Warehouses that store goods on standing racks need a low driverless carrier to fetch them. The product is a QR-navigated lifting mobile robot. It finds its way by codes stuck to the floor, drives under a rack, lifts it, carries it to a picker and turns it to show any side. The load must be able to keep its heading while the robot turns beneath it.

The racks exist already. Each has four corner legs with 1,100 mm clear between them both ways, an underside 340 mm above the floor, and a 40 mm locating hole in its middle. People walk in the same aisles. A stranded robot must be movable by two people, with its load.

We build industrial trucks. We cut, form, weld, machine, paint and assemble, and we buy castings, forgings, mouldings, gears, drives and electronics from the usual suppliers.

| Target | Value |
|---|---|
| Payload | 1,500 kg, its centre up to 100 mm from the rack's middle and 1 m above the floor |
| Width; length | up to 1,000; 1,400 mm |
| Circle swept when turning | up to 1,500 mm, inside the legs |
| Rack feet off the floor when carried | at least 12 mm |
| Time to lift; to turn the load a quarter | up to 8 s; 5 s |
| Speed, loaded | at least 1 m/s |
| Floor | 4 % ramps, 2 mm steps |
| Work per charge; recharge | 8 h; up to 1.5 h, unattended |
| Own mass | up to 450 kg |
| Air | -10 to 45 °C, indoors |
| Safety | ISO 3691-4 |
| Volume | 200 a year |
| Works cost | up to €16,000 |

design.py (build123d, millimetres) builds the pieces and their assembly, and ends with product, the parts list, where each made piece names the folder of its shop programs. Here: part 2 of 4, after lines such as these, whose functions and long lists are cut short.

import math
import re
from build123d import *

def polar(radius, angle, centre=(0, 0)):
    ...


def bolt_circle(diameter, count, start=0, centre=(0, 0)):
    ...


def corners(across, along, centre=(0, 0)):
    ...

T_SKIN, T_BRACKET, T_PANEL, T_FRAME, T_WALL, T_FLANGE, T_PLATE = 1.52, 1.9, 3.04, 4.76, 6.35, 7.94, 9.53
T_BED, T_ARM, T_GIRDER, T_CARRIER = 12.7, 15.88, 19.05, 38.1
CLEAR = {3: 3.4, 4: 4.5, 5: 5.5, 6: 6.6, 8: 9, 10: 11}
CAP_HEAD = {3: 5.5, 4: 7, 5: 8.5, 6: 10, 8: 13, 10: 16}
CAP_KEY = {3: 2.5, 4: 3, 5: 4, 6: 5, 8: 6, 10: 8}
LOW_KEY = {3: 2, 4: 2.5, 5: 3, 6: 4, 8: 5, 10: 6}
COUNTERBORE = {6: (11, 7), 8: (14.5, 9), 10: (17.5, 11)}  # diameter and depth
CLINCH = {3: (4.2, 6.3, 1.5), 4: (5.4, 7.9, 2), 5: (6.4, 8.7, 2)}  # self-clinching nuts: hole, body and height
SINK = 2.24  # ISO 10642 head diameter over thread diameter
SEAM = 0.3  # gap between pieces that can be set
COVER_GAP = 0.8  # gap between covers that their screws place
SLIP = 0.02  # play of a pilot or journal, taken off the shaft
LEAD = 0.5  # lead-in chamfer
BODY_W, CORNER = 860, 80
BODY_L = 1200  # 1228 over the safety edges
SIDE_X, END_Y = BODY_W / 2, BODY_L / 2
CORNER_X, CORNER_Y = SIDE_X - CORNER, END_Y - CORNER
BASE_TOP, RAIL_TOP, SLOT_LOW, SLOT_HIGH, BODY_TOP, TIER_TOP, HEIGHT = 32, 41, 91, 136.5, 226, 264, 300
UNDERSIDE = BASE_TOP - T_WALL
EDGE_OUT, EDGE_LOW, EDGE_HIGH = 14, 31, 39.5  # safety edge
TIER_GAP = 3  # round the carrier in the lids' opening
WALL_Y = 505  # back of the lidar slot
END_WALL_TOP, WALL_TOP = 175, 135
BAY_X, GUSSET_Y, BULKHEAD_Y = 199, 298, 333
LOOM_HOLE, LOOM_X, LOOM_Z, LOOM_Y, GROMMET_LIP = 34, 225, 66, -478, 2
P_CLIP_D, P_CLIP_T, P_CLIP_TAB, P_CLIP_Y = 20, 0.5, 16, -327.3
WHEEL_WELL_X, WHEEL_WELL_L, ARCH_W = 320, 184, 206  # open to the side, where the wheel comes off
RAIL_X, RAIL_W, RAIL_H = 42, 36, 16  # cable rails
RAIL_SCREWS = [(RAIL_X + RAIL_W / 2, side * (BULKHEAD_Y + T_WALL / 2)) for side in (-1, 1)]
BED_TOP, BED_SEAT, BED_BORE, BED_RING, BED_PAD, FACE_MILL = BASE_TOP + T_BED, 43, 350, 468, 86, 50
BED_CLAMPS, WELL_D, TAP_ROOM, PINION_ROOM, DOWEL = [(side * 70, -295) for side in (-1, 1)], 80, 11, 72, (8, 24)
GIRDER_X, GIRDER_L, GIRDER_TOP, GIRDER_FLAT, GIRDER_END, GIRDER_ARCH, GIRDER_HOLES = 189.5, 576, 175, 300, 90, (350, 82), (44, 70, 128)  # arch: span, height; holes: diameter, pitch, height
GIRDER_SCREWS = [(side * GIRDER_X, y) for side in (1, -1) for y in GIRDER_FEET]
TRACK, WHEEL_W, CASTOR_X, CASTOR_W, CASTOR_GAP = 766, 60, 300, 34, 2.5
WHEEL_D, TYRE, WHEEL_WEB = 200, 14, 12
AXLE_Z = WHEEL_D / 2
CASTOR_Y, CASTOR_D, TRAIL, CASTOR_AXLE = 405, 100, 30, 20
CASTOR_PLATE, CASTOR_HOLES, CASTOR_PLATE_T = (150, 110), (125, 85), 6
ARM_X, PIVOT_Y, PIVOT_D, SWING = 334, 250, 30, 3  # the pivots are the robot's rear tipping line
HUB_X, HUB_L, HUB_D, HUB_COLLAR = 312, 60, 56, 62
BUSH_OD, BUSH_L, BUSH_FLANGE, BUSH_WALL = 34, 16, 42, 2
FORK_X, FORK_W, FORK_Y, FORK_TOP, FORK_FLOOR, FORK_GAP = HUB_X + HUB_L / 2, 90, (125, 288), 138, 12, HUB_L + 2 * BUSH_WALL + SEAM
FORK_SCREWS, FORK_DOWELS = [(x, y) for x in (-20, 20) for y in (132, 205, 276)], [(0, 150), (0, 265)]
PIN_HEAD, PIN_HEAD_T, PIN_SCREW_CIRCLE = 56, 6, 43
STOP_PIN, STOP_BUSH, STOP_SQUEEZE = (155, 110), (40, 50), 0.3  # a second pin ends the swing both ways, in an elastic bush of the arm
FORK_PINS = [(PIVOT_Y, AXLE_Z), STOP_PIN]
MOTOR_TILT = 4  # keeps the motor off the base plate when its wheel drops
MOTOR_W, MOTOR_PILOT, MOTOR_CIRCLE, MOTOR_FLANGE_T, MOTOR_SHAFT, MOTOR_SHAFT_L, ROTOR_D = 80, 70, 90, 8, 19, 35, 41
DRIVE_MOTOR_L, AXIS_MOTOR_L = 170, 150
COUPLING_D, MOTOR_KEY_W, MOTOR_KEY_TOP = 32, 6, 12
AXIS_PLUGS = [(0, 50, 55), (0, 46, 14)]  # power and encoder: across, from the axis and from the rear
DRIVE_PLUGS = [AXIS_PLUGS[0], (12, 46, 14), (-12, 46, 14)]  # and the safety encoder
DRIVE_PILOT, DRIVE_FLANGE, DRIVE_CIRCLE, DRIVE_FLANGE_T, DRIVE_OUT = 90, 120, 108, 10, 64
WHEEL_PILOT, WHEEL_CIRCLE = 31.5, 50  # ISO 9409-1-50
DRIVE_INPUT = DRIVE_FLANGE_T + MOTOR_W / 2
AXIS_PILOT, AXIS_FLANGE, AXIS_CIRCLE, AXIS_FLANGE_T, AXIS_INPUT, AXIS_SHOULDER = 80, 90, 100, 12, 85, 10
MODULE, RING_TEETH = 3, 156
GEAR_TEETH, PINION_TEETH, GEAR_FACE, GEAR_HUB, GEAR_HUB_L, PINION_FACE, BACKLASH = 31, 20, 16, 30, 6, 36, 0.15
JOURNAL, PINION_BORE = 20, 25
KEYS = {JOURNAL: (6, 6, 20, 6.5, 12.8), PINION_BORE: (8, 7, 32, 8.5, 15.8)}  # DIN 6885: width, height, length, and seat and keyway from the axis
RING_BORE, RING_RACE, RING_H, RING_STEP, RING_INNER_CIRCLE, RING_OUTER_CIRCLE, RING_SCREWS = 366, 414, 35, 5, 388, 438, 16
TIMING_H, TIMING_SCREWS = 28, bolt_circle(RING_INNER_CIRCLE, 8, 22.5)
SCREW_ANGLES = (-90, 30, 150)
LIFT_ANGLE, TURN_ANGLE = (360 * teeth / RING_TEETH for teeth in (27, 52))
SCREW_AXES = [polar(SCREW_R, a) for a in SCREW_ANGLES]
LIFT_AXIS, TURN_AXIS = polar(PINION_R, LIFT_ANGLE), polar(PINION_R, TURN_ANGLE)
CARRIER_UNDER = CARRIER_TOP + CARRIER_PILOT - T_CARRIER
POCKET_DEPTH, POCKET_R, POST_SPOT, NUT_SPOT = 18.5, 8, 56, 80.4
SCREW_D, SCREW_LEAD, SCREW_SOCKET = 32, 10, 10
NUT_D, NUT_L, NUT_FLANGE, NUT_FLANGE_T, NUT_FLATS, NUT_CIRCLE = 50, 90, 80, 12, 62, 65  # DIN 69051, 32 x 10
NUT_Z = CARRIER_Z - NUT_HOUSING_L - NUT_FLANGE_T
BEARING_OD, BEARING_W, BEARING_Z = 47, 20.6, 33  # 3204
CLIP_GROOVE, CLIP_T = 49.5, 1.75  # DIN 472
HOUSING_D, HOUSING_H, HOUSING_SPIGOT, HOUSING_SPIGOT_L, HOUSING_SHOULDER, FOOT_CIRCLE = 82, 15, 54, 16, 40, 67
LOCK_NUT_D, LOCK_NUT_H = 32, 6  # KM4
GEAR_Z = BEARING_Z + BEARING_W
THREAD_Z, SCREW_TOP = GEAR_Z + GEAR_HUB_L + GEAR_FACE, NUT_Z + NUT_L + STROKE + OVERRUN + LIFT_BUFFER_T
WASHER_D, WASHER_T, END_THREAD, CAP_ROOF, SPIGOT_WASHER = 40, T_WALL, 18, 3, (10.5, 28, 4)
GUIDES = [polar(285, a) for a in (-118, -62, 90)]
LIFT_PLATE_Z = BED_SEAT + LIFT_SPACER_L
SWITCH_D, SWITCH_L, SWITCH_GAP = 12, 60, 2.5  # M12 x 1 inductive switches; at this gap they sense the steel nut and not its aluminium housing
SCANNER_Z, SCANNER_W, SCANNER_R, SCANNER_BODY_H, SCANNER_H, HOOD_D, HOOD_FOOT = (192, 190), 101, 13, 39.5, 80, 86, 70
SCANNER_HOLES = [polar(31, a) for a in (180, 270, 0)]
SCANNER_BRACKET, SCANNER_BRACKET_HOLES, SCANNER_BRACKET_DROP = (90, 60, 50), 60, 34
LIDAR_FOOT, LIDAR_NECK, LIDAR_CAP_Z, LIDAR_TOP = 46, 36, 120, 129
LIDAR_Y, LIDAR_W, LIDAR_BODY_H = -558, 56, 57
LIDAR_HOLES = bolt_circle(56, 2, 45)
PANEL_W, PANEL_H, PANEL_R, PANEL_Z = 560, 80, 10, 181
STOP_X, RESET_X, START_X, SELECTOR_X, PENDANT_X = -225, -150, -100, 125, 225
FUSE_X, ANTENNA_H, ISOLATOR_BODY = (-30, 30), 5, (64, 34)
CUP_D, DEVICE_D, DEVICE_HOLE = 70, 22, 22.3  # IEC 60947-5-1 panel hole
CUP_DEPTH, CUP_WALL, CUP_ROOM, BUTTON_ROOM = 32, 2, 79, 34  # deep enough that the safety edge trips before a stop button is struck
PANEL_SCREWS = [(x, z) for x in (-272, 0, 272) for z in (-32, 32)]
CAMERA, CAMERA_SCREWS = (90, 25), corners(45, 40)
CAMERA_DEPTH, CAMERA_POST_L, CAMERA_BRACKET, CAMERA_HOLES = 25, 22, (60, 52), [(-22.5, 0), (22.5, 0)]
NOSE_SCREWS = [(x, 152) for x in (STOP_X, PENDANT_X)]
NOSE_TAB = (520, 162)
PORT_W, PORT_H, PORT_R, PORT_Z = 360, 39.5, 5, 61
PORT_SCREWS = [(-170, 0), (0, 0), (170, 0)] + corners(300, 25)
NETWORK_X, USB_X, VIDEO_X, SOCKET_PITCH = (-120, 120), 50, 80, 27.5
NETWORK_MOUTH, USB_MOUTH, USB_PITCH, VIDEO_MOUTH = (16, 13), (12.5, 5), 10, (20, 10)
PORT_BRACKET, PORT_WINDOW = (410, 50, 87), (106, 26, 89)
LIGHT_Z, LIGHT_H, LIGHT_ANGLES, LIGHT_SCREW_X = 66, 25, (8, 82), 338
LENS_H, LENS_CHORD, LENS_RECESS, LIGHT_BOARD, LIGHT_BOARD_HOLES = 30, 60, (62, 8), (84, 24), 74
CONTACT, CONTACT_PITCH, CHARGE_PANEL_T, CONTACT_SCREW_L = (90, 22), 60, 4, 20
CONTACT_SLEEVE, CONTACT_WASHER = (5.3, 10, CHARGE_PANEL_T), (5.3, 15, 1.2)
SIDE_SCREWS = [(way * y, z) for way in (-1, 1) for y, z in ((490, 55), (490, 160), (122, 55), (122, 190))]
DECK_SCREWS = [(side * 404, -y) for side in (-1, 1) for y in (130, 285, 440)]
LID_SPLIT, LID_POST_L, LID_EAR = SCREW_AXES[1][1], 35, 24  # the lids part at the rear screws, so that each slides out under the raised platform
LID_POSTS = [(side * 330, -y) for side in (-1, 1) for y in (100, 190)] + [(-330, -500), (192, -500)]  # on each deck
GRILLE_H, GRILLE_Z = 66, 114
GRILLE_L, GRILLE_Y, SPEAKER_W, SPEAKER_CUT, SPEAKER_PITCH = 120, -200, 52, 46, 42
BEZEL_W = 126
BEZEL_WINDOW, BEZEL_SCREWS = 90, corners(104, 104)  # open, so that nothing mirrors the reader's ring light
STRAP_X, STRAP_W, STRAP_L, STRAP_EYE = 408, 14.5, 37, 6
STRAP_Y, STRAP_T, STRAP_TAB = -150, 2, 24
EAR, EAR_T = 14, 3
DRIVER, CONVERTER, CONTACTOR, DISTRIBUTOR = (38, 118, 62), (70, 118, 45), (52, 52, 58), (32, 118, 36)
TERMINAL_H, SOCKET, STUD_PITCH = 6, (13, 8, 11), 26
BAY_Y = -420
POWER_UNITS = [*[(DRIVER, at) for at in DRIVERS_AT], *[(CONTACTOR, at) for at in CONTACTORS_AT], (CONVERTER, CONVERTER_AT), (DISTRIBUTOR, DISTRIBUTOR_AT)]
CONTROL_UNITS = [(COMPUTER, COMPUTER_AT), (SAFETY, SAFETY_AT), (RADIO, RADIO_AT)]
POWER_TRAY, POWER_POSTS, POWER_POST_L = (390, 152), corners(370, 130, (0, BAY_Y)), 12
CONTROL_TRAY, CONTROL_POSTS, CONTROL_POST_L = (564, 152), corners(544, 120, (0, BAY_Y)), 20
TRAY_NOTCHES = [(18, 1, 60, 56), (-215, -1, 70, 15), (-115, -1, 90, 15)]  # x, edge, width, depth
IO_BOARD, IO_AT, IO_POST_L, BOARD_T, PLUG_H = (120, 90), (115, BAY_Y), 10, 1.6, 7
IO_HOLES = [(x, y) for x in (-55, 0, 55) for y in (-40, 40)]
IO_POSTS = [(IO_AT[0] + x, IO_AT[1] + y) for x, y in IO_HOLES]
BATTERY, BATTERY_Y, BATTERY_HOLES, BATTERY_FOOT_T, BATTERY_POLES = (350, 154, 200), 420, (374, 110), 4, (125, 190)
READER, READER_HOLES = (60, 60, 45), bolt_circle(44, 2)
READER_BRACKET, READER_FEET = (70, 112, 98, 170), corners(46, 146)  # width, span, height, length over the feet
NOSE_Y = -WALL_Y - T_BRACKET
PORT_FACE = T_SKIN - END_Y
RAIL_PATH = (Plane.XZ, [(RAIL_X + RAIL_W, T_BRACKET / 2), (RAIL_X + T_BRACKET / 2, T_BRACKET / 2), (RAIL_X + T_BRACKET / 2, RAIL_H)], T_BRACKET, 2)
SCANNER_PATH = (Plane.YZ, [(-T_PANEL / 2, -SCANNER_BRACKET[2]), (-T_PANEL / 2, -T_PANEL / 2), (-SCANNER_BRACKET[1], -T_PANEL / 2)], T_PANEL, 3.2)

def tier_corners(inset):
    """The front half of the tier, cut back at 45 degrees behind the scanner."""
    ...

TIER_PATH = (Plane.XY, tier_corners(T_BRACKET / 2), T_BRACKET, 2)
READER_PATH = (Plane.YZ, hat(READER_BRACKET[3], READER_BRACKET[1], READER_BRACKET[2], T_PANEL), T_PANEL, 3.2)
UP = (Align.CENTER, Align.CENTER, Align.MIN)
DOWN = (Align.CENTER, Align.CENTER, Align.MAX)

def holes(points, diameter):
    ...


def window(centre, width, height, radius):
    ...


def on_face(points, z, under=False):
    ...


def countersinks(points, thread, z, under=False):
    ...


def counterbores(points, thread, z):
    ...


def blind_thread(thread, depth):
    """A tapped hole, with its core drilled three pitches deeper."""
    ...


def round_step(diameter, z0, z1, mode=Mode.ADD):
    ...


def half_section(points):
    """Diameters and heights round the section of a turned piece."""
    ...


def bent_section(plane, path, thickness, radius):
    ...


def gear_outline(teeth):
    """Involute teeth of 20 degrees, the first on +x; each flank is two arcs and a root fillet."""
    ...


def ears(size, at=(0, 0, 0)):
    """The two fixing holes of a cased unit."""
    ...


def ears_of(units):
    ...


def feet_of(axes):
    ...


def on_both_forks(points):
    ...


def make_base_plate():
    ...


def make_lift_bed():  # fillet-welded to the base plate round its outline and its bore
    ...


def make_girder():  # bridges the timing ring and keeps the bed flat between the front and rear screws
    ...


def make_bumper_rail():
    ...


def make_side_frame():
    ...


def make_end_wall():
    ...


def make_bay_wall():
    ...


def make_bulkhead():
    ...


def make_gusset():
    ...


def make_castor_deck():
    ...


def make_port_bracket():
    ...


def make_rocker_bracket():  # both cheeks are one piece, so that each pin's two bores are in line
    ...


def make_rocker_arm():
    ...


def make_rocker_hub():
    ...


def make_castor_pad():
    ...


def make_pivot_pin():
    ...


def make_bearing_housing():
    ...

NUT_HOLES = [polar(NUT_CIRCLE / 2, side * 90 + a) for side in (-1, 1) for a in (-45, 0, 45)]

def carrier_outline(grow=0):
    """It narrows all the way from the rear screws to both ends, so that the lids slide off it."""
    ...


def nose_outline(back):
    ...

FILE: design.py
def make_slot_floor():
    with BuildPart() as floor:
        with BuildSketch():
            add(nose_outline(NOSE_Y - COVER_GAP))
            holes([(0, LIDAR_Y)], LIDAR_FOOT + 3)
        extrude(amount=T_SKIN)
    return floor.part


def make_slot_ceiling():
    with BuildPart() as ceiling:
        extrude(nose_outline(NOSE_Y), amount=T_SKIN)
    return ceiling.part


def make_slot_wall():
    low, high = SLOT_LOW - T_SKIN, SLOT_HIGH + T_SKIN
    with BuildPart() as wall:
        with BuildSketch():
            with Locations((0, low)):
                Rectangle(BODY_W - 2 * (T_PANEL + COVER_GAP), high - low, align=(Align.CENTER, Align.MIN))
                RectangleRounded(NOSE_TAB[0], NOSE_TAB[1] - low, 5, align=(Align.CENTER, Align.MIN))
            holes(NOSE_SCREWS, CLEAR[4])
        extrude(amount=T_BRACKET)
    return wall.part


LENS_BACK = Plane((LENS_CHORD / 2, -LENS_CHORD / 2, 0), x_dir=(1, 1, 0), z_dir=(-1, 1, 0))


def make_corner_lens():
    face, flank, start, end = T_SKIN - CORNER, CORNER - T_SKIN - SEAM, -20, 8
    with BuildPart() as lens:
        with BuildSketch() as outline:
            Polygon((start, face), (flank, face), (flank, end), (LENS_CHORD + end, end), (-8, -8 - LENS_CHORD), (start, -8 - LENS_CHORD), align=None)
            fillet(outline.vertices().group_by(Axis.X)[-1].sort_by(Axis.Y)[0], CORNER)
            fillet([v for v in outline.vertices() if abs(v.X + 8) < 0.01], 8)
            with Locations(tuple(LENS_BACK.origin)[:2]):
                RectangleRounded(LENS_RECESS[0], 2 * LENS_RECESS[1], 5.5, rotation=45, mode=Mode.SUBTRACT)  # room for the LEDs
        extrude(amount=LENS_H / 2, both=True)
        with Locations(Location((LIGHT_SCREW_X - CORNER_X, face, 0), (90, 0, 0))):
            Hole(2)
        with Locations(LENS_BACK):
            with GridLocations(LIGHT_BOARD_HOLES, 0, 2, 1):
                blind_thread(3, 7.5)
    return lens.part


def make_light_board():
    with BuildPart() as board:
        with BuildSketch():
            Rectangle(*LIGHT_BOARD)
            holes(bolt_circle(LIGHT_BOARD_HOLES, 2), 3.2)
        extrude(amount=BOARD_T)
    return board.part


def make_scanner_bracket():
    with BuildPart() as bracket:
        extrude(bent_section(*SCANNER_PATH), amount=SCANNER_BRACKET[0] / 2, both=True)
        with Locations(*[(x, y + WALL_Y - CORNER_Y) for x, y in SCANNER_HOLES]):
            Hole(CLEAR[5] / 2)
        with Locations(*[Location((way * SCANNER_BRACKET_HOLES / 2, 0, -SCANNER_BRACKET_DROP), (90, 0, 0)) for way in (-1, 1)]):
            Hole(CLINCH[5][0] / 2)
    return bracket.part


# Panels
def make_control_panel():
    with BuildPart() as panel:
        with BuildSketch():
            RectangleRounded(PANEL_W, PANEL_H, PANEL_R)
            holes([(STOP_X, 0), (SELECTOR_X, 0), (PENDANT_X, 0)], CUP_D)
            holes([(RESET_X, 0), (START_X, 0)], DEVICE_HOLE)
            SlotOverall(CAMERA[0] + 2 * SEAM, CAMERA[1] + 2 * SEAM, mode=Mode.SUBTRACT)
        extrude(amount=T_PANEL)
        countersinks(PANEL_SCREWS, 3, T_PANEL)
        countersinks(CAMERA_SCREWS, 4, T_PANEL)
    return panel.part


def make_rear_panel():  # stop button, brake release, antenna, two fuses, battery isolator and service socket
    with BuildPart() as panel:
        with BuildSketch():
            RectangleRounded(PANEL_W, PANEL_H, PANEL_R)
            holes([(STOP_X, 0), (SELECTOR_X, 0), (PENDANT_X, 0)], CUP_D)
            holes([(x, 0) for x in (RESET_X, START_X, *FUSE_X)], DEVICE_HOLE)
            with GridLocations(0, 9, 1, 5):
                SlotOverall(24, 4, mode=Mode.SUBTRACT)  # air for the battery bay
        extrude(amount=T_PANEL)
        countersinks(PANEL_SCREWS, 3, T_PANEL)
    return panel.part


CUP_SECTION = [(DEVICE_HOLE, -CUP_DEPTH - CUP_WALL), (CUP_D + 2 * CUP_WALL - 2, -CUP_DEPTH - CUP_WALL), (CUP_D + 2 * CUP_WALL, 1 - CUP_DEPTH - CUP_WALL), (CUP_D + 2 * CUP_WALL, 0), (CUP_D, 0), (CUP_D, -CUP_DEPTH), (DEVICE_HOLE, -CUP_DEPTH)]


def make_switch_cup():
    with BuildPart() as cup:
        revolve(half_section(CUP_SECTION), Axis.Z)
    return cup.part


def make_camera_bracket():
    with BuildPart() as bracket:
        with BuildSketch():
            RectangleRounded(*CAMERA_BRACKET, 4)
            holes(CAMERA_SCREWS, CLEAR[4])
            holes(CAMERA_HOLES, CLEAR[3])
        extrude(amount=T_BRACKET)
    return bracket.part


SOCKET_SCREWS = [(x + way * SOCKET_PITCH / 2, 0) for x in (*NETWORK_X, VIDEO_X) for way in (-1, 1)]


def make_port_panel():
    with BuildPart() as panel:
        with BuildSketch():
            RectangleRounded(PORT_W, PORT_H, PORT_R)
            holes(PORT_SCREWS, CLEAR[4])
            holes(SOCKET_SCREWS, CLEAR[3])
            mouths = [((x, -1), NETWORK_MOUTH) for x in NETWORK_X] + [((VIDEO_X, 0), VIDEO_MOUTH)] + [((USB_X, way * USB_PITCH / 2), USB_MOUTH) for way in (-1, 1)]
            for centre, (width, height) in mouths:
                window(centre, width + 2 * SEAM, height + 2 * SEAM, 0.5)
        extrude(amount=T_SKIN)
    return panel.part


CONTACT_SCREWS = [(side * PORT_WINDOW[2] + way * CONTACT_PITCH / 2, 0) for side in (-1, 1) for way in (-1, 1)]


def make_charge_panel():
    with BuildPart() as panel:
        with BuildSketch():
            RectangleRounded(PORT_W, PORT_H, PORT_R)
            holes(PORT_SCREWS[:3], 5.5)
            holes(CONTACT_SCREWS, CONTACT_SLEEVE[1] + 2 * SEAM)
        extrude(amount=CHARGE_PANEL_T)
    return panel.part


def make_charge_contact():
    with BuildPart() as contact:
        with BuildSketch():
            RectangleRounded(*CONTACT, 5)
        extrude(amount=T_FRAME)
        countersinks(bolt_circle(CONTACT_PITCH, 2), 5, T_FRAME)
    return contact.part


# Flanks and top covers
SPEAKER_SCREWS = corners(SPEAKER_PITCH, SPEAKER_PITCH)


def side_panel(speaker):
    with BuildPart() as panel:
        with BuildSketch():
            with Locations((0, BODY_TOP)):
                Rectangle(-2 * (NOSE_Y + COVER_GAP), BODY_TOP - RAIL_TOP - COVER_GAP, align=(Align.CENTER, Align.MAX))
                Rectangle(WHEEL_WELL_L - 2 * COVER_GAP, BODY_TOP - UNDERSIDE, align=(Align.CENTER, Align.MAX))  # closes the wheel well
            if speaker:
                holes([(-GRILLE_Y, GRILLE_Z)], SPEAKER_CUT)
                holes([(x - GRILLE_Y, y + GRILLE_Z) for x, y in SPEAKER_SCREWS], CLEAR[3])
            with Locations(*[(way * GRILLE_Y, 168) for way in (-1, 1)]):
                with GridLocations(0, 9, 1, 3):
                    SlotOverall(GRILLE_L, 4, mode=Mode.SUBTRACT)  # vents
        extrude(amount=T_PANEL)
        countersinks(SIDE_SCREWS, 4, T_PANEL)
    return panel.part


def make_left_panel():
    return side_panel(True)


def make_right_panel():
    return side_panel(False)


def make_speaker_grille():
    with BuildPart() as grille:
        with BuildSketch():
            RectangleRounded(GRILLE_L, GRILLE_H, 8)
            with GridLocations(0, 6.5, 1, 5):
                SlotOverall(34, 3.2, mode=Mode.SUBTRACT)
        extrude(amount=T_PANEL)
        countersinks(SPEAKER_SCREWS, 3, T_PANEL)
    return grille.part


def make_deck():
    half_w, half_l = SIDE_X - T_PANEL - COVER_GAP, END_Y - T_SKIN - COVER_GAP
    with BuildPart() as deck:
        with BuildSketch():
            RectangleRounded(2 * half_w, 2 * half_l, CORNER - T_SKIN)
            with Locations((0, -COVER_GAP / 2)):
                Rectangle(BODY_W, BODY_L, align=(Align.CENTER, Align.MIN), mode=Mode.SUBTRACT)
            Polygon(*tier_corners(8), align=None, mode=Mode.SUBTRACT)
            with Locations(*LID_POSTS):
                Circle(LID_EAR / 2)
            holes(LID_POSTS, CLEAR[4])
            with Locations((CORNER_X, -CORNER_Y)):
                RectangleRounded(SCANNER_W + 3, SCANNER_W + 3, SCANNER_R + 1.5, rotation=45, mode=Mode.SUBTRACT)
        extrude(amount=T_PANEL)
        countersinks(DECK_SCREWS, 4, T_PANEL)
    return deck.part


def make_tier_wall():
    with BuildPart() as wall:
        extrude(bent_section(*TIER_PATH), amount=TIER_TOP - BODY_TOP, dir=(0, 0, 1))
    return wall.part


def with_rear(points):
    return points + [(-x, -y) for x, y in points]


def lid(end):
    with BuildPart() as plate:
        with BuildSketch() as outline:
            Polygon(*with_rear(tier_corners(T_BRACKET + COVER_GAP)[1:-1]), align=None)
            fillet(outline.vertices(), 2.5)
            with Locations((0, LID_SPLIT + end * (BODY_L + COVER_GAP / 2))):
                Rectangle(BODY_W, 2 * BODY_L, mode=Mode.INTERSECT)
            add(carrier_outline(TIER_GAP), mode=Mode.SUBTRACT)
        extrude(amount=T_PANEL)
        countersinks([(x, y) for x, y in with_rear(LID_POSTS) if end * (y - LID_SPLIT) > 0], 4, T_PANEL)
    return plate.part


def make_front_lid():
    return lid(-1)


def make_rear_lid():
    return lid(1)


# Code reader, trays and board
def make_reader_bezel():
    with BuildPart() as bezel:
        with BuildSketch():
            RectangleRounded(BEZEL_W, BEZEL_W, 5)
            holes([(0, 0)], BEZEL_WINDOW)
        extrude(amount=T_PLATE)
        countersinks(BEZEL_SCREWS, 5, 0, under=True)
    return bezel.part


def make_reader_bracket():
    with BuildPart() as bracket:
        extrude(bent_section(*READER_PATH), amount=READER_BRACKET[0] / 2, both=True)
        with Locations(*READER_FEET):
            Hole(CLEAR[5] / 2)
        with Locations(*READER_HOLES):
            Hole(CLEAR[4] / 2)
    return bracket.part


def make_cable_rail():
    with BuildPart() as rail:
        extrude(bent_section(*RAIL_PATH), amount=BULKHEAD_Y + T_WALL + 2, both=True)
        with BuildSketch():
            with Locations(*RAIL_SCREWS):
                Circle(CLEAR[3] / 2)
            with Locations((RAIL_X + RAIL_W - 6, 0)):
                with GridLocations(0, 100, 1, 6):
                    SlotOverall(8, 3, rotation=90)  # for cable ties
        extrude(amount=T_BRACKET, mode=Mode.SUBTRACT)
    return rail.part


def make_power_tray():
    with BuildPart() as tray:
        with BuildSketch():
            with Locations((0, BAY_Y)):
                RectangleRounded(*POWER_TRAY, 5)
            holes(POWER_POSTS, CLEAR[5])
            holes(ears_of(POWER_UNITS), CLINCH[4][0])
        extrude(amount=T_PANEL)
    return tray.part


def make_control_tray():
    with BuildPart() as tray:
        with BuildSketch():
            with Locations((0, BAY_Y)):
                RectangleRounded(*CONTROL_TRAY, 5)
            for x, edge, width, depth in TRAY_NOTCHES:  # for the upper lift switch and the looms from below
                window((x, BAY_Y + edge * CONTROL_TRAY[1] / 2), width, 2 * depth, 8)
            holes(CONTROL_POSTS, CLEAR[5])
            holes(ears_of(CONTROL_UNITS), CLINCH[4][0])
            holes(IO_POSTS, CLINCH[3][0])
        extrude(amount=T_PANEL)
    return tray.part


def make_io_board():
    with BuildPart() as board:
        with BuildSketch():
            Rectangle(*IO_BOARD)
            holes(IO_HOLES, 3.2)
        extrude(amount=BOARD_T)
    return board.part


# Bought: screws and small standard parts
def key_socket(across, top, depth):
    with BuildSketch(Plane.XY.offset(top - depth)) as socket:
        RegularPolygon(across / 2, 6, major_radius=False)
    extrude(socket.sketch, amount=depth, mode=Mode.SUBTRACT)


def make_cap_screw(d, length):  # ISO 4762
    with BuildPart() as screw:
        revolve(half_section([(0, -length), (0.8 * d, -length), (d, 0.1 * d - length), (d, 0), (CAP_HEAD[d], 0), (CAP_HEAD[d], 0.9 * d), (CAP_HEAD[d] - 0.2 * d, d), (0, d)]), Axis.Z)
        key_socket(CAP_KEY[d], d, 0.55 * d)
    return screw.part


def make_sunk_screw(d, length):  # ISO 10642
    with BuildPart() as screw:
        revolve(half_section([(0, -length), (0.8 * d, -length), (d, 0.1 * d - length), (d, (1 - SINK) * d / 2), (SINK * d, 0), (0, 0)]), Axis.Z)
        key_socket(LOW_KEY[d], 0, 0.44 * d)
    return screw.part


def make_button_screw(d, length):  # ISO 7380
    with BuildPart() as screw:
        with BuildSketch(Plane.XZ):
            with BuildLine():
                Polyline((0.4 * d, 0.55 * d), (0, 0.55 * d), (0, -length), (0.4 * d, -length), (0.5 * d, 0.1 * d - length), (0.5 * d, 0), (0.95 * d, 0), (0.95 * d, 0.08 * d))
                RadiusArc((0.4 * d, 0.55 * d), (0.95 * d, 0.08 * d), d)
            make_face()
        revolve(axis=Axis.Z)
        key_socket(LOW_KEY[d], 0.55 * d, 0.35 * d)
    return screw.part


def make_sleeve(bore, outside, length):
    """Washers, plain bushes, wipers and the rings of bearings."""
    with BuildPart() as sleeve:
        Cylinder(outside / 2, length, align=UP)
        Hole(bore / 2)
    return sleeve.part


def make_nut(thread, across, height):
    with BuildPart() as nut:
        with BuildSketch():
            RegularPolygon(across / 2, 6, major_radius=False)
            holes([(0, 0)], thread)
        extrude(amount=height)
    return nut.part


def make_standoff(thread, across, length, stud, depth):
    with BuildPart() as standoff:
        with BuildSketch():
            RegularPolygon(across / 2, 6, major_radius=False)
        extrude(amount=length)
        round_step(thread, -stud, 0)
        round_step(thread, length - depth, length, Mode.SUBTRACT)
    return standoff.part


def make_clinch_nut(thread):
    shank, body, height = CLINCH[thread]
    with BuildPart() as nut:
        round_step(shank, -0.9, 0)
        round_step(body, 0, height)
        Hole(thread / 2)
    return nut.part


def make_grommet(wall):
    with BuildPart() as grommet:
        round_step(LOOM_HOLE + 2 * GROMMET_LIP, -GROMMET_LIP, 0)
        round_step(LOOM_HOLE, 0, wall)
        round_step(LOOM_HOLE + 2 * GROMMET_LIP, wall, wall + GROMMET_LIP)
        Hole(LOOM_HOLE / 2 - GROMMET_LIP)
    return grommet.part


def make_p_clip():
    loop = (P_CLIP_TAB, P_CLIP_D / 2 + P_CLIP_T)
    with BuildPart() as clip:
        with BuildSketch(Plane.YZ):
            with Locations((-6, 0)):
                Rectangle(P_CLIP_TAB + 6, 2 * P_CLIP_T, align=(Align.MIN, Align.MIN))
            with Locations(loop):
                Circle(loop[1] - 0.05)
            holes([loop], P_CLIP_D)
        extrude(amount=6, both=True)
        Hole(CLEAR[5] / 2)
    return clip.part


def make_flanged_bush():
    with BuildPart() as bush:
        round_step(BUSH_OD, BUSH_WALL - BUSH_L, 0)
        round_step(BUSH_FLANGE, 0, BUSH_WALL)
        Hole(PIVOT_D / 2)
    return bush.part


def make_circlip():
    with BuildPart() as clip:
        with BuildSketch():
            Circle(CLIP_GROOVE / 2)
            holes([(0, -0.8)], CLIP_GROOVE - 7.2)
            Rectangle(7, CLIP_GROOVE, align=(Align.CENTER, Align.MAX), mode=Mode.SUBTRACT)
        extrude(amount=CLIP_T)
    return clip.part


def make_lock_nut():
    with BuildPart() as nut:
        with BuildSketch():
            Circle(LOCK_NUT_D / 2)
            holes([(0, 0)], JOURNAL)
            with PolarLocations(LOCK_NUT_D / 2, 4):
                Rectangle(4, 4, mode=Mode.SUBTRACT)
        extrude(amount=LOCK_NUT_H)
    return nut.part


def key_outline(shaft, middle):
    width, _, length, seat, _ = KEYS[shaft]
    with BuildSketch(Plane.YZ.offset(seat)) as outline:
        with Locations((0, middle)):
            SlotOverall(length, width, rotation=90)
    return outline.sketch


def make_key(shaft):
    with BuildPart() as key:
        extrude(key_outline(shaft, 0), amount=KEYS[shaft][1])
    return key.part


def make_dowel():  # ISO 2338
    with BuildPart() as dowel:
        round_step(DOWEL[0], 0, DOWEL[1])
        chamfer(dowel.edges().filter_by(GeomType.CIRCLE), LEAD)
    return dowel.part


# Bought: motors, reducers, wheels and the parts of the lift
def make_motor(length, plugs):
    with BuildPart() as motor:
        with BuildSketch():
            RectangleRounded(MOTOR_W, MOTOR_W, 6)
            holes(bolt_circle(MOTOR_CIRCLE, 4, 45), CLEAR[6])
        extrude(amount=-MOTOR_FLANGE_T)
        with BuildSketch() as stator:
            Rectangle(MOTOR_W, MOTOR_W)
            chamfer(stator.vertices(), 26)
        extrude(amount=25 - length)  # stator and brake
        round_step(MOTOR_W - 8, -length, 0)  # encoder cap
        round_step(MOTOR_PILOT - SLIP, 0, 3)
        with Locations(*[(x, height, place - length) for x, height, place in plugs]):
            Box(22, 20, 20, align=(Align.CENTER, Align.MAX, Align.CENTER))
        round_step(MOTOR_SHAFT + 0.1, 10 - length, 3, Mode.SUBTRACT)
        round_step(ROTOR_D + 1, 68 - length, -18, Mode.SUBTRACT)
    return motor.part


def make_rotor(length):
    with BuildPart() as rotor:
        round_step(MOTOR_SHAFT, 11 - length, MOTOR_SHAFT_L)
        round_step(ROTOR_D, 70 - length, -20)
        with Locations((0, 0, MOTOR_SHAFT_L - 3)):
            Box(MOTOR_KEY_TOP, MOTOR_KEY_W, 25, align=(Align.MIN, Align.CENTER, Align.MAX))  # key
    return rotor.part


def input_plane(depth):
    """The motor's face on a reducer; its z points into the reducer."""
    return Plane((MOTOR_W / 2, 0, -depth), x_dir=(0, 1, 0), z_dir=(-1, 0, 0))


def bevel_stage(depth):
    with Locations((0, 0, -depth)):
        Box(MOTOR_W, MOTOR_W, MOTOR_W)
    with Locations(input_plane(depth)):
        Cylinder(MOTOR_PILOT / 2, 4, align=UP, mode=Mode.SUBTRACT)
        Cylinder(COUPLING_D / 2 + 0.05, MOTOR_W * 0.75, align=UP, mode=Mode.SUBTRACT)
        with Locations(*bolt_circle(MOTOR_CIRCLE, 4, 45)):
            Cylinder(3, 14, align=UP, mode=Mode.SUBTRACT)
    round_step(25.1, -depth, 0, Mode.SUBTRACT)


def make_reducer_input():
    with BuildPart() as coupling:
        round_step(COUPLING_D, 6, MOTOR_W * 0.75 - 0.5)
        round_step(MOTOR_SHAFT, 0, MOTOR_SHAFT_L, Mode.SUBTRACT)
        Box(MOTOR_KEY_TOP + 0.3, MOTOR_KEY_W, MOTOR_SHAFT_L, align=(Align.MIN, Align.CENTER, Align.MIN), mode=Mode.SUBTRACT)
    return coupling.part


def make_drive_reducer():
    with BuildPart() as reducer:
        round_step(DRIVE_FLANGE, -DRIVE_FLANGE_T, 0)
        round_step(DRIVE_PILOT - SLIP, 0, DRIVE_OUT - 4)
        with on_face(bolt_circle(DRIVE_CIRCLE, 8, 22.5), 0):
            Hole(3, DRIVE_FLANGE_T)
        bevel_stage(DRIVE_INPUT)
        round_step(70.1, -0.5, DRIVE_OUT, Mode.SUBTRACT)
    return reducer.part


def make_drive_output():
    with BuildPart() as output:
        round_step(25, COUPLING_D / 2 + 0.1 - DRIVE_INPUT, 0)
        round_step(70, 0, DRIVE_OUT)
        round_step(WHEEL_PILOT - SLIP, DRIVE_OUT, DRIVE_OUT + 5)
        with on_face(bolt_circle(WHEEL_CIRCLE, 8), DRIVE_OUT):
            Hole(3, 16)
    return output.part


def make_axis_reducer():
    with BuildPart() as reducer:
        with BuildSketch():
            RectangleRounded(AXIS_FLANGE, AXIS_FLANGE, 8)
            holes(bolt_circle(AXIS_CIRCLE, 4, 45), 6)
        extrude(amount=-AXIS_FLANGE_T)
        round_step(AXIS_PILOT - SLIP, -AXIS_INPUT, 3)
        bevel_stage(AXIS_INPUT)
        round_step(25.1, 0, 3, Mode.SUBTRACT)
        round_step(60.1, -40.5, -9.5, Mode.SUBTRACT)
    return reducer.part


AXIS_SHAFT_END = AXIS_SHOULDER + PINION_FACE - 0.5


def make_axis_output():
    with BuildPart() as output:
        round_step(25, COUPLING_D / 2 + 0.1 - AXIS_INPUT, AXIS_SHOULDER)
        round_step(60, -40, -10)  # planet carrier
        round_step(32, 4, AXIS_SHOULDER)
        round_step(PINION_BORE - SLIP, AXIS_SHOULDER, AXIS_SHAFT_END)
        round_step(8, AXIS_SHAFT_END - END_THREAD, AXIS_SHAFT_END, Mode.SUBTRACT)
        extrude(key_outline(PINION_BORE, AXIS_SHOULDER + PINION_FACE / 2), amount=PINION_BORE, mode=Mode.SUBTRACT)
    return output.part


WHEEL_INSET = ARM_X + DRIVE_OUT - TRACK / 2  # from the middle of the tread to the wheel's seat


def make_wheel_hub():
    with BuildPart() as hub:
        Cylinder(WHEEL_D / 2 - TYRE, WHEEL_W)
        round_step(WHEEL_D - 2 * TYRE - 16, -WHEEL_W, WHEEL_INSET, Mode.SUBTRACT)
        round_step(WHEEL_D - 2 * TYRE - 16, WHEEL_INSET + WHEEL_WEB, WHEEL_W, Mode.SUBTRACT)
        Hole(WHEEL_PILOT / 2)
        with Locations(*bolt_circle(WHEEL_CIRCLE, 8)):
            Hole(CLEAR[6] / 2)
    return hub.part


def make_tyre():
    with BuildPart() as tyre:
        Cylinder(WHEEL_D / 2, WHEEL_W)
        fillet(tyre.edges().filter_by(GeomType.CIRCLE), 3.5)
        Hole(WHEEL_D / 2 - TYRE)
    return tyre.part


FORK_IN = CASTOR_GAP / 2 + CASTOR_W + 0.5


def make_castor_plate():
    with BuildPart() as plate:
        with BuildSketch(Plane.XY.offset(WALL_TOP)):
            RectangleRounded(*CASTOR_PLATE, 12)
            holes(corners(*CASTOR_HOLES), CLEAR[10])
        extrude(amount=-CASTOR_PLATE_T)
        round_step(96, CASTOR_D + 15, WALL_TOP)
        round_step(70.1, CASTOR_D, WALL_TOP - CASTOR_PLATE_T, Mode.SUBTRACT)
    return plate.part


def make_castor_fork():
    with BuildPart() as fork:
        with BuildSketch(Plane.YZ) as leg:
            Polygon((-30, CASTOR_D + 14), (-30, CASTOR_D), (TRAIL - 14, 30), (TRAIL + 20, 30), (TRAIL + 20, CASTOR_D + 14), align=None)
            fillet(leg.vertices().group_by(Axis.Y)[0], 14)
        extrude(amount=FORK_IN + 6, both=True)
        Box(2 * FORK_IN, 2 * CASTOR_D, CASTOR_D + 4, align=UP, mode=Mode.SUBTRACT)
        round_step(70, CASTOR_D + 4, WALL_TOP - CASTOR_PLATE_T - 0.05)
        with Locations(Location((0, TRAIL, CASTOR_D / 2), (0, 90, 0))):
            Cylinder(CASTOR_AXLE / 2, 2 * FORK_IN + 18)
    return fork.part


def make_castor_wheel():
    rim, half = CASTOR_D / 2, CASTOR_W / 2
    with BuildPart() as wheel:
        with BuildSketch(Plane.XZ):
            with BuildLine():
                Polyline((rim - 2, -half), (CASTOR_AXLE / 2 + 0.05, -half), (CASTOR_AXLE / 2 + 0.05, half), (rim - 2, half))
                ThreePointArc((rim - 2, half), (rim, 0), (rim - 2, -half))
            make_face()
        revolve(axis=Axis.Z)
    return wheel.part

def make_slewing_inner(height, screws, thread):
    with BuildPart() as race:
        with BuildSketch():
            Circle(RING_RACE / 2 - 0.05)
            holes([(0, 0)], RING_BORE)
        extrude(amount=height)
        counterbores(screws, thread, height)
    return race.part


def make_slewing_outer(height, screws=()):
    with BuildPart() as race:
        with BuildSketch(Plane.XY.offset(RING_STEP)):
            add(gear_outline(RING_TEETH))
            holes([(0, 0)], RING_RACE)
            if screws:
                holes(screws, 10)
        extrude(amount=height, dir=(0, 0, 1))
    return race.part


KEY_Z = (GEAR_Z + THREAD_Z) / 2
SCREW_FOOT = BEARING_Z - LOCK_NUT_H - 1


def make_ball_screw():
    with BuildPart() as screw:
        round_step(JOURNAL, SCREW_FOOT, THREAD_Z)
        round_step(SCREW_D, THREAD_Z, SCREW_TOP)
        key_socket(SCREW_SOCKET, SCREW_TOP, SCREW_SOCKET)  # holds it against its lock nut
        extrude(key_outline(JOURNAL, KEY_Z), amount=JOURNAL, mode=Mode.SUBTRACT)
    return screw.part


def make_ball_nut():
    with BuildPart() as nut:
        with BuildSketch():
            Circle(NUT_FLANGE / 2)
            Rectangle(NUT_FLATS, NUT_FLANGE, mode=Mode.INTERSECT)
            holes(NUT_HOLES, CLEAR[8])
        extrude(amount=NUT_FLANGE_T)
        round_step(NUT_D - SLIP, 0, NUT_L)
        Hole(SCREW_D / 2 + 0.05)
    return nut.part


# Bought: sensors
def make_scanner():
    with BuildPart() as scanner:
        with BuildSketch():
            RectangleRounded(SCANNER_W, SCANNER_W, SCANNER_R, rotation=45)
        extrude(amount=SCANNER_BODY_H)
        with Locations(Location((*polar(SCANNER_W / 2, 135), 4), (0, 0, 45))):
            Box(46, 24, 24, align=UP)  # system plug
        with Locations(Location((0, (SCANNER_R - SCANNER_W / 2) * math.sqrt(2) - SCANNER_R, SCANNER_BODY_H - 3), (90, 0, 0))):
            Hole(2, 1)  # status lamp
        with on_face(SCANNER_HOLES, 0, under=True):
            Hole(2.5, 9)
    return scanner.part


def make_scanner_hood():
    rim, brim = HOOD_D / 2, SCANNER_H - 10
    with BuildPart() as hood:
        with BuildSketch(Plane.XZ):
            with BuildLine():
                Polyline((rim - 1.5, brim), (rim, brim), (rim - 0.7, SCANNER_H - 1), (rim - 1.7, SCANNER_H), (0, SCANNER_H), (0, SCANNER_BODY_H), (HOOD_FOOT / 2, SCANNER_BODY_H))
                RadiusArc((rim - 1.5, brim), (HOOD_FOOT / 2, SCANNER_BODY_H), 70)
            make_face()
        revolve(axis=Axis.Z)
    return hood.part


def make_lidar():
    cap, top = LIDAR_CAP_Z - BASE_TOP, LIDAR_TOP - BASE_TOP
    with BuildPart() as lidar:
        with BuildSketch():
            RectangleRounded(LIDAR_W, LIDAR_W, 5)
        extrude(amount=LIDAR_BODY_H)
        revolve(half_section([(0, LIDAR_BODY_H), (LIDAR_FOOT + 0.6, LIDAR_BODY_H), (LIDAR_NECK, cap), (LIDAR_NECK - 1.5, cap), (LIDAR_NECK - 1.5, cap + 1), (LIDAR_NECK, cap + 1), (LIDAR_NECK, top - 2), (LIDAR_NECK - 4, top - 0.8), (0, top)]), Axis.Z)
        with on_face(LIDAR_HOLES, 0, under=True):
            Hole(2, 9)
    return lidar.part


def make_camera():
    with BuildPart() as camera:
        with BuildSketch():
            SlotOverall(*CAMERA)
        extrude(amount=-CAMERA_DEPTH)
        fillet(camera.edges().group_by(Axis.Z)[0], 2.5)
        with BuildSketch():
            SlotOverall(CAMERA[0] - 6, CAMERA[1] - 6)
        extrude(amount=-2, mode=Mode.SUBTRACT)
        with on_face(CAMERA_HOLES, -CAMERA_DEPTH, under=True):
            Hole(1.5, 6)
    return camera.part


def make_camera_glass():
    with BuildPart() as glass:
        with BuildSketch():
            SlotOverall(CAMERA[0] - 6, CAMERA[1] - 6)
        extrude(amount=-2)
    return glass.part


def make_code_reader():
    with BuildPart() as reader:
        Box(*READER, align=DOWN)
        fillet(reader.edges().filter_by(Axis.Z), 6)
        round_step(54, -READER[2] - 5, 0)  # ring light
        round_step(26, -READER[2] - 5, -READER[2], Mode.SUBTRACT)
        with on_face(READER_HOLES, 0):
            Hole(2, 9)
    return reader.part


def make_proximity_switch():
    with BuildPart() as switch:
        round_step(SWITCH_D, 12 - SWITCH_L, 0)
        round_step(SWITCH_D - 2, -SWITCH_L, 0)
    return switch.part


def make_safety_edge():
    with BuildPart() as edge:
        with BuildSketch():
            RectangleRounded(BODY_W + 2 * EDGE_OUT, BODY_L + 2 * EDGE_OUT, CORNER + EDGE_OUT)
        extrude(amount=EDGE_HIGH - EDGE_LOW)
        fillet(edge.edges().filter_by(Axis.Z, reverse=True), 4)
        with BuildSketch():
            RectangleRounded(BODY_W, BODY_L, CORNER)
            with Locations((0, -WHEEL_WELL_L / 2)):
                Rectangle(2 * BODY_W, BODY_L, align=(Align.CENTER, Align.MIN))
        extrude(amount=EDGE_HIGH, mode=Mode.SUBTRACT)
    return edge.part


def make_edge_filler():  # plain rubber beside the wheel, where the robot can't move sideways
    with BuildPart() as filler:
        Box(EDGE_OUT, WHEEL_WELL_L - 2 * COVER_GAP, EDGE_HIGH - EDGE_LOW, align=(Align.MIN, Align.CENTER, Align.MIN))
        fillet(filler.edges().filter_by(Axis.Y).group_by(Axis.X)[-1], 4)
    return filler.part


def make_antistatic_strap():  # its end lies on the floor and trails, where a rigid one would reach below it
    floor, trail = STRAP_T / 2 - UNDERSIDE, STRAP_L - UNDERSIDE + STRAP_T
    with BuildPart() as strap:
        extrude(bent_section(Plane.YZ, [(STRAP_TAB, -STRAP_T / 2), (0, -STRAP_T / 2), (0, floor), (-trail, floor)], STRAP_T, 2), amount=STRAP_W / 2, both=True)
        with Locations((0, STRAP_TAB / 2)):
            Hole(CLEAR[5] / 2)
        with Locations((0, STRAP_EYE - trail)):
            Hole(STRAP_EYE / 2)
    return strap.part


# Bought: controls and sockets; z = 0 is the panel's front
def barrel(collar, height, depth):
    round_step(collar, 0, height)
    round_step(DEVICE_D, -depth, 0)


def make_stop_body():
    with BuildPart() as body:
        barrel(29.5, 11, 13)
        round_step(18.3, 4, 11, Mode.SUBTRACT)
    return body.part


def make_stop_head():
    with BuildPart() as head:
        round_step(40, 20, 39)
        fillet(head.edges().group_by(Axis.Z)[-1], 5)
        round_step(18.2, 9, 20)
        with BuildSketch(Plane.XY.offset(39)):  # grips for the twist release
            for angle in (-30, 90, 210):
                SlotArc(CenterArc((0, 0), 13, angle, 70), 2)
        extrude(amount=-0.8, mode=Mode.SUBTRACT)
    return head.part


def make_contact_block():
    with BuildPart() as block:
        with Locations((0, 0, -13)):
            Box(29.5, 29.5, 6, align=DOWN)
            with GridLocations(10, 0, 2, 1):
                Box(9.7, 38, 34, align=DOWN)
    return block.part


def make_selector_body():
    with BuildPart() as body:
        barrel(29, 9, 13)
        chamfer(body.edges().group_by(Axis.Z)[-1], 1)
        round_step(25.1, 2, 9, Mode.SUBTRACT)
        with Locations((0, 0, 9)):
            with PolarLocations(14.5, 8, 22.5):
                Box(2, 2, 8, mode=Mode.SUBTRACT)  # notches of the bezel
    return body.part


def make_isolator_contacts():
    diameter, length = ISOLATOR_BODY
    with BuildPart() as block:
        round_step(diameter, -13 - length, -13)
        with on_face(bolt_circle(STUD_PITCH, 2, 90), -13 - length, under=True):
            Cylinder(9, 2 * TERMINAL_H, align=UP)  # shrouded studs
    return block.part


def make_selector_handle():
    with BuildPart() as handle:
        round_step(25, 2, 9.5)
        with BuildSketch(Plane.XY.offset(9.5)):
            RectangleRounded(8, 27, 3)
        extrude(amount=15, taper=3)
        with Locations((0, 7, 24.5)):
            Box(1.8, 11, 1.6, mode=Mode.SUBTRACT)  # pointer
    return handle.part


def make_button_body():
    with BuildPart() as body:
        barrel(25, 2.2, 30)
        chamfer(body.edges().group_by(Axis.Z)[-1], 1)
        round_step(19.5, -4, 3, Mode.SUBTRACT)
    return body.part


def make_button_cap(diameter):
    with BuildPart() as cap:
        round_step(diameter, -1, 2.5)
    return cap.part


def make_pendant_socket():
    with BuildPart() as socket:
        with BuildSketch():
            Circle(15)
            Rectangle(30, 27, mode=Mode.INTERSECT)
        extrude(amount=2)
        with BuildSketch():
            RegularPolygon(14, 6)
        extrude(amount=6)
        barrel(DEVICE_D, 11, 18)
        round_step(19, 4, 11, Mode.SUBTRACT)
        with on_face([(x, 0) for x in (-6, -2, 2, 6)] + [(x, y) for x in (-4, 0, 4) for y in (-4, 4)], 4):
            Cylinder(0.7, 5, align=UP)
    return socket.part


def make_service_socket():
    with BuildPart() as socket:
        barrel(30, 3, 24)
        round_step(24, 3, 16)
        with on_face(bolt_circle(9, 2), 16):
            Hole(2, 14)
    return socket.part


def make_fuse_holder():
    with BuildPart() as holder:
        barrel(28, 2, 50)
        round_step(22, 2, ANTENNA_H)
        with Locations((0, 0, ANTENNA_H)):
            Box(14, 2, 4, mode=Mode.SUBTRACT)  # slot of the cap
    return holder.part


def make_antenna():
    with BuildPart() as antenna:
        barrel(44, ANTENNA_H, 14)
        fillet(antenna.edges().group_by(Axis.Z)[-1], 3)
    return antenna.part


def make_flanged_socket(mouth, drop, jack, latch=None):
    """A panel coupler with two M3 inserts; z = 0 is the panel's back."""
    with BuildPart() as socket:
        with BuildSketch():
            RectangleRounded(SOCKET_PITCH + 8, mouth[1] + 6, 3)
            holes(bolt_circle(SOCKET_PITCH, 2), 3)
        extrude(amount=-6)
        with Locations((0, drop, T_SKIN)):
            Box(*mouth, 30, align=DOWN)
            Box(*jack, 12, align=DOWN, mode=Mode.SUBTRACT)
            if latch:
                with Locations((0, jack[1] / 2)):
                    Box(*latch, 12, align=DOWN, mode=Mode.SUBTRACT)
    return socket.part


def make_usb_socket():
    with BuildPart() as socket:
        Box(USB_MOUTH[0] + 5, USB_PITCH + USB_MOUTH[1] + 5, 26, align=DOWN)
        with Locations(*[(0, way * USB_PITCH / 2, T_SKIN) for way in (-1, 1)]):
            Box(*USB_MOUTH, T_SKIN, align=DOWN)
            with Locations((0, -0.8)):
                Box(USB_MOUTH[0] - 1, 2.2, 10, align=DOWN, mode=Mode.SUBTRACT)
    return socket.part


def make_speaker():
    with BuildPart() as speaker:
        with BuildSketch():
            RectangleRounded(SPEAKER_W, SPEAKER_W, 5)
            holes(SPEAKER_SCREWS, 3)
        extrude(amount=-5)
        revolve(half_section([(0, -32), (40, -32), (40, -18), (46, -5), (46, 0), (44, 0), (14, -9), (0, -7)]), Axis.Z)
        revolve(half_section([(44, 0), (14, -9), (0, -7), (0, 0)]), Axis.Z, mode=Mode.SUBTRACT)
    return speaker.part


# Bought: battery and cased electrics
def make_battery():
    with BuildPart() as battery:
        Box(*BATTERY, align=UP)
        fillet(battery.edges().filter_by(Axis.Z), 6)
        with BuildSketch():
            RectangleRounded(BATTERY_HOLES[0] + 18, BATTERY_HOLES[1] + 24, 5)
            holes(corners(*BATTERY_HOLES), CLEAR[6])
        extrude(amount=BATTERY_FOOT_T)
        with Locations(*[(side * BATTERY_POLES[0], -BATTERY[1] / 2, BATTERY_POLES[1] - BASE_TOP) for side in (-1, 1)]):
            Box(30, 24, 26)  # keyed pole plugs
        with Locations(*[(side * 100, 0, BATTERY[2]) for side in (-1, 1)]):
            Box(36, 100, 40, mode=Mode.SUBTRACT)  # hand holds
    return battery.part


def make_cased_unit(size, fins=0, terminals=0, sockets=(), ends=(-1, 1)):
    width, length, height = size
    with BuildPart() as unit:
        Box(*size, align=UP)
        fillet(unit.edges().filter_by(Axis.Z), 3)
        Box(min(width, 40) - 8, length + 2 * EAR, EAR_T, align=UP)
        with Locations(*ears(size)):
            Hole(CLEAR[4] / 2)
        with Locations((0, 0, height)):
            if fins:
                with GridLocations((width - 6) / (fins + 1), 0, fins, 1):
                    Box(0.6 * width / (fins + 1), length, height / 3, mode=Mode.SUBTRACT)
            if terminals:
                with GridLocations(0, length / terminals, 1, terminals):
                    Box(0.6 * width, length / terminals - 5, TERMINAL_H, align=UP)
        if sockets:
            with Locations(*[(x, end * length / 2, z) for x, z in sockets for end in ends]):
                Box(*SOCKET, mode=Mode.SUBTRACT)
    return unit.part


def make_contactor():
    with BuildPart() as contactor:
        Cylinder(CONTACTOR[0] / 2, CONTACTOR[2], align=UP)
        Box(20, CONTACTOR[1] + 2 * EAR, EAR_T, align=UP)
        with Locations(*ears(CONTACTOR)):
            Hole(CLEAR[4] / 2)
        with on_face(bolt_circle(STUD_PITCH, 2, 90), CONTACTOR[2]):
            Cylinder(7, TERMINAL_H, align=UP)  # shrouded studs
    return contactor.part


# Where the pieces sit. Of a pair, the right or the front one comes first.
PLACES = {}


def put(name, piece, places):
    PLACES[name] = places
    return [place * piece for place in places]


def seats(frames, points, z=0, under=False):
    """Places on a face of each frame; under turns them over."""
    return [frame * Location((*p, z), (180 * under, 0, 0)) for frame in frames for p in points]


def lifted(frames, z, under=False):
    return seats(frames, [(0, 0)], z, under)


def across(x, y=0, z=0):
    return Plane.YZ.location * Pos(y, z, x)


def facing_front(y, x=0, z=0):
    return Plane.XZ.location * Pos(x, z, -y)


def both_ends(place):
    return [end * place for end in ENDS]


def unit_at(at, z):
    return Pos(at[0], at[1], z) * Rot(0, 0, at[2])


FLOOR, SIDES = [Pos()], (1, -1)
ENDS = [Pos(), Rot(0, 0, 180)]
FORWARD = Vector(0, *polar(1, 180 - MOTOR_TILT))  # along a drive motor, from its reducer
DRIVES = [Plane((side * ARM_X, 0, AXLE_Z), x_dir=FORWARD, z_dir=(side, 0, 0)).location for side in SIDES]
DRIVE_MOTORS = [Plane(Vector(side * (ARM_X - DRIVE_INPUT), 0, AXLE_Z) + FORWARD * MOTOR_W / 2, x_dir=(-1, 0, 0), z_dir=-FORWARD).location for side in SIDES]
PINS = [Plane((0, y, z), x_dir=(0, 1, 0), z_dir=(side, 0, 0)).location for y, z in FORK_PINS for side in SIDES]
PIVOTS = PINS[:2]
CASTOR_AXES = [(side * CASTOR_X, end * CASTOR_Y) for end in (-1, 1) for side in SIDES]
CASTORS = seats(FLOOR, CASTOR_AXES)
SPINDLES = [Pos(*axis) * Rot(0, 0, angle) for axis, angle in zip(SCREW_AXES, SCREW_ANGLES)]
NUTS = [spindle * Rot(0, 0, 90) for spindle in SPINDLES]
COLUMNS = seats(FLOOR, GUIDES)
HOUSINGS = seats(FLOOR, SCREW_AXES)
GEARHEADS = [Plane((*LIFT_AXIS, LIFT_PLATE_Z + T_FLANGE), x_dir=(0, -1, 0), z_dir=(0, 0, -1)).location, Plane((*TURN_AXIS, CARRIER_UNDER + POCKET_DEPTH), x_dir=(0, -1, 0), z_dir=(0, 0, 1)).location]
AXIS_MOTORS = [head * input_plane(AXIS_INPUT).location * Rot(0, 0, turn) for head, turn in zip(GEARHEADS, (180, 0))]  # plugs down
OUTPUTS = [Plane(head.position, x_dir=(*polar(1, angle + 180 + 180 / PINION_TEETH), 0), z_dir=head.z_axis.direction).location for head, angle in zip(GEARHEADS, (LIFT_ANGLE, TURN_ANGLE))]
PANELS = both_ends(facing_front(-END_Y, z=PANEL_Z))
PORTS = both_ends(facing_front(PORT_FACE, z=PORT_Z))
CUPS = seats(PANELS, [(STOP_X, 0), (SELECTOR_X, 0), (PENDANT_X, 0)])
CUP_FLOORS = lifted(CUPS, -CUP_DEPTH)
STOPS = CUP_FLOORS[::3]
BUTTONS, RELEASE = seats(PANELS[:1], [(RESET_X, 0), (START_X, 0)], T_PANEL), seats(PANELS[1:], [(RESET_X, 0)], T_PANEL)
LENSES = [end * Pos(side * CORNER_X, -CORNER_Y, LIGHT_Z) * Rot(0, 90 - 90 * side, 0) for end in ENDS for side in SIDES]
LIGHTS = [lens * LENS_BACK.location for lens in LENSES]
SCANNERS = [end * Pos(CORNER_X, -CORNER_Y, z) for end, z in zip(ENDS, SCANNER_Z)]
FLANKS = both_ends(across(SIDE_X - T_PANEL))
GRILLE = FLANKS[1] * Pos(-GRILLE_Y, GRILLE_Z)
DECK_PLATE_TOP = WALL_TOP + T_PLATE
END_WALLS = both_ends(facing_front(T_FRAME - WALL_Y))
CAMERA_FACE = lifted(PANELS[:1], CAMERA_DEPTH - CAMERA_POST_L)
LID_Z = BODY_TOP + LID_POST_L

if __name__ == "__main__":
    axis_motor, axis_rotor = make_motor(AXIS_MOTOR_L, AXIS_PLUGS), make_rotor(AXIS_MOTOR_L)
    axis_reducer, axis_output, reducer_input, ring_nut = make_axis_reducer(), make_axis_output(), make_reducer_input(), make_nut(DEVICE_D, 26, 4)
    assembly = Compound(children=[
        *put("Base plate", make_base_plate(), lifted(FLOOR, UNDERSIDE)),  # Base plate
        *put("Lift bed", make_lift_bed(), lifted(FLOOR, BASE_TOP)),  # Lift bed
        *put("Bumper rail", make_bumper_rail(), lifted(ENDS, UNDERSIDE)),  # Bumper rail
        *put("Side frame", make_side_frame(), ENDS),  # Side frame
        *put("End wall", make_end_wall(), END_WALLS),  # End wall
        *put("Bulkhead", make_bulkhead(), both_ends(facing_front(-BULKHEAD_Y))),  # Bulkhead
        *put("Bay wall", make_bay_wall(), [end * across(x, GUSSET_Y, BASE_TOP) for end in ENDS[::-1] for x in (BAY_X, -BAY_X - T_WALL)]),  # Bay wall
        *put("Gusset", make_gusset(), [end * facing_front(y) for end in ENDS for y in (-GUSSET_Y, GUSSET_Y + T_WALL)]),  # Gusset
        *put("Castor deck", make_castor_deck(), [Pos(0, 0, WALL_TOP), Pos(0, 0, DECK_PLATE_TOP) * Rot(0, 180, 0)]),  # Castor deck
        *put("Port bracket", make_port_bracket(), lifted(ENDS, BASE_TOP)),  # Port bracket
        *put("Wall grommet", make_grommet(T_FRAME), seats(END_WALLS, [(side * LOOM_X, LOOM_Z) for side in SIDES])),  # Wall grommet
        *put("Deck grommet", make_grommet(T_PLATE), seats(FLOOR, [(side * LOOM_X, LOOM_Y) for side in SIDES], WALL_TOP)),  # Deck grommet
        *put("Cable clip", make_p_clip(), seats(FLOOR, [(side * LOOM_X, P_CLIP_Y) for side in SIDES], DECK_PLATE_TOP)),  # Cable clip
        *put("Clip screw", make_button_screw(5, 10), lifted(PLACES["Cable clip"], 2 * P_CLIP_T)),  # Clip screw
        *put("Girder", make_girder(), [across(side * GIRDER_X - T_GIRDER / 2) for side in SIDES]),  # Girder
        *put("Girder screw", make_sunk_screw(8, 40), seats(FLOOR, GIRDER_SCREWS, UNDERSIDE, True)),  # Girder screw

        *put("Rocker bracket", make_rocker_bracket(), seats(FLOOR, on_both_forks([(0, 0)]))),  # Rocker bracket
        *put("Bracket dowel", make_dowel(), seats(FLOOR, on_both_forks(FORK_DOWELS), BASE_TOP)),  # Bracket dowel
        *put("Bracket screw", make_cap_screw(8, 25), seats(FLOOR, on_both_forks(FORK_SCREWS), BED_TOP + FORK_FLOOR)),  # Bracket screw
        *put("Rocker arm", make_rocker_arm(), [across(x, z=AXLE_Z) for x in (ARM_X, -ARM_X - T_ARM)]),  # Rocker arm
        *put("Rocker hub", make_rocker_hub(), lifted(PIVOTS, HUB_X)),  # Rocker hub
        *put("Castor pad", make_castor_pad(), lifted(CASTORS[2:], WALL_TOP)),  # Castor pad
        *put("Pivot bush", make_flanged_bush(), lifted(PIVOTS, HUB_X + HUB_L) + lifted(PIVOTS, HUB_X, True)),  # Pivot bush
        *put("Pivot pin", make_pivot_pin(), lifted(PINS, FORK_X + FORK_W / 2)),  # Pivot pin
        *put("Pivot screw", make_cap_screw(5, 16), seats(PLACES["Pivot pin"], bolt_circle(PIN_SCREW_CIRCLE, 2), PIN_HEAD_T)),  # Pivot screw
        *put("Rocker buffer", make_sleeve(STOP_BUSH[0], STOP_BUSH[1] + STOP_SQUEEZE, T_ARM), lifted(PINS[2:], ARM_X)),  # Rocker buffer
        *put("Drive reducer", make_drive_reducer(), DRIVES),  # Drive reducer
        *put("Drive output", make_drive_output(), DRIVES),  # Drive output
        *put("Drive input", reducer_input, DRIVE_MOTORS),  # Drive input
        *put("Drive reducer screw", make_cap_screw(6, 25), seats(DRIVES, bolt_circle(DRIVE_CIRCLE, 8, 22.5), T_ARM)),  # Drive reducer screw
        *put("Drive motor", make_motor(DRIVE_MOTOR_L, DRIVE_PLUGS), DRIVE_MOTORS),  # Drive motor
        *put("Drive rotor", make_rotor(DRIVE_MOTOR_L), DRIVE_MOTORS),  # Drive rotor
        *put("Motor screw", make_cap_screw(6, 20), seats(DRIVE_MOTORS + AXIS_MOTORS, bolt_circle(MOTOR_CIRCLE, 4, 45), -MOTOR_FLANGE_T, True)),  # Motor screw
        *put("Wheel hub", make_wheel_hub(), lifted(DRIVES, TRACK / 2 - ARM_X)),  # Wheel hub
        *put("Tyre", make_tyre(), lifted(DRIVES, TRACK / 2 - ARM_X)),  # Tyre
        *put("Wheel screw", make_cap_screw(6, 25), seats(DRIVES, bolt_circle(WHEEL_CIRCLE, 8), DRIVE_OUT + WHEEL_WEB)),  # Wheel screw
        *put("Castor plate", make_castor_plate(), CASTORS),  # Castor plate
        *put("Castor fork", make_castor_fork(), CASTORS),  # Castor fork
        *put("Castor wheel", make_castor_wheel(), [castor * across(side * (CASTOR_W + CASTOR_GAP) / 2, TRAIL, CASTOR_D / 2) for castor in CASTORS for side in SIDES]),  # Castor wheel
        *put("Castor screw", make_cap_screw(10, 16), seats(CASTORS, corners(*CASTOR_HOLES), WALL_TOP - CASTOR_PLATE_T, True)),  # Castor screw

        *put("Timing ring inner race", make_slewing_inner(TIMING_H, TIMING_SCREWS, 8), lifted(FLOOR, BED_SEAT)),  # Timing ring inner race
        *put("Timing ring gear", make_slewing_outer(TIMING_H), lifted(FLOOR, BED_SEAT)),  # Timing ring gear
        *put("Timing ring screw", make_cap_screw(8, 30), seats(FLOOR, TIMING_SCREWS, BED_SEAT + TIMING_H - COUNTERBORE[8][1])),  # Timing ring screw
        *put("Bearing housing", make_bearing_housing(), lifted(HOUSINGS, BED_SEAT)),  # Bearing housing
        *put("Housing screw", make_cap_screw(6, 20), seats(FLOOR, feet_of(SCREW_AXES), BED_SEAT + HOUSING_H - COUNTERBORE[6][1])),  # Housing screw
        *put("Bearing outer ring", make_sleeve(34, BEARING_OD, BEARING_W), lifted(HOUSINGS, BEARING_Z)),  # Bearing outer ring
        *put("Bearing inner ring", make_sleeve(JOURNAL, 33.95, BEARING_W), lifted(HOUSINGS, BEARING_Z)),  # Bearing inner ring
        *put("Circlip", make_circlip(), lifted(HOUSINGS, GEAR_Z + 0.05)),  # Circlip
        *put("Ball screw", make_ball_screw(), SPINDLES),  # Ball screw
        *put("Ball nut", make_ball_nut(), lifted(NUTS, NUT_Z)),  # Ball nut
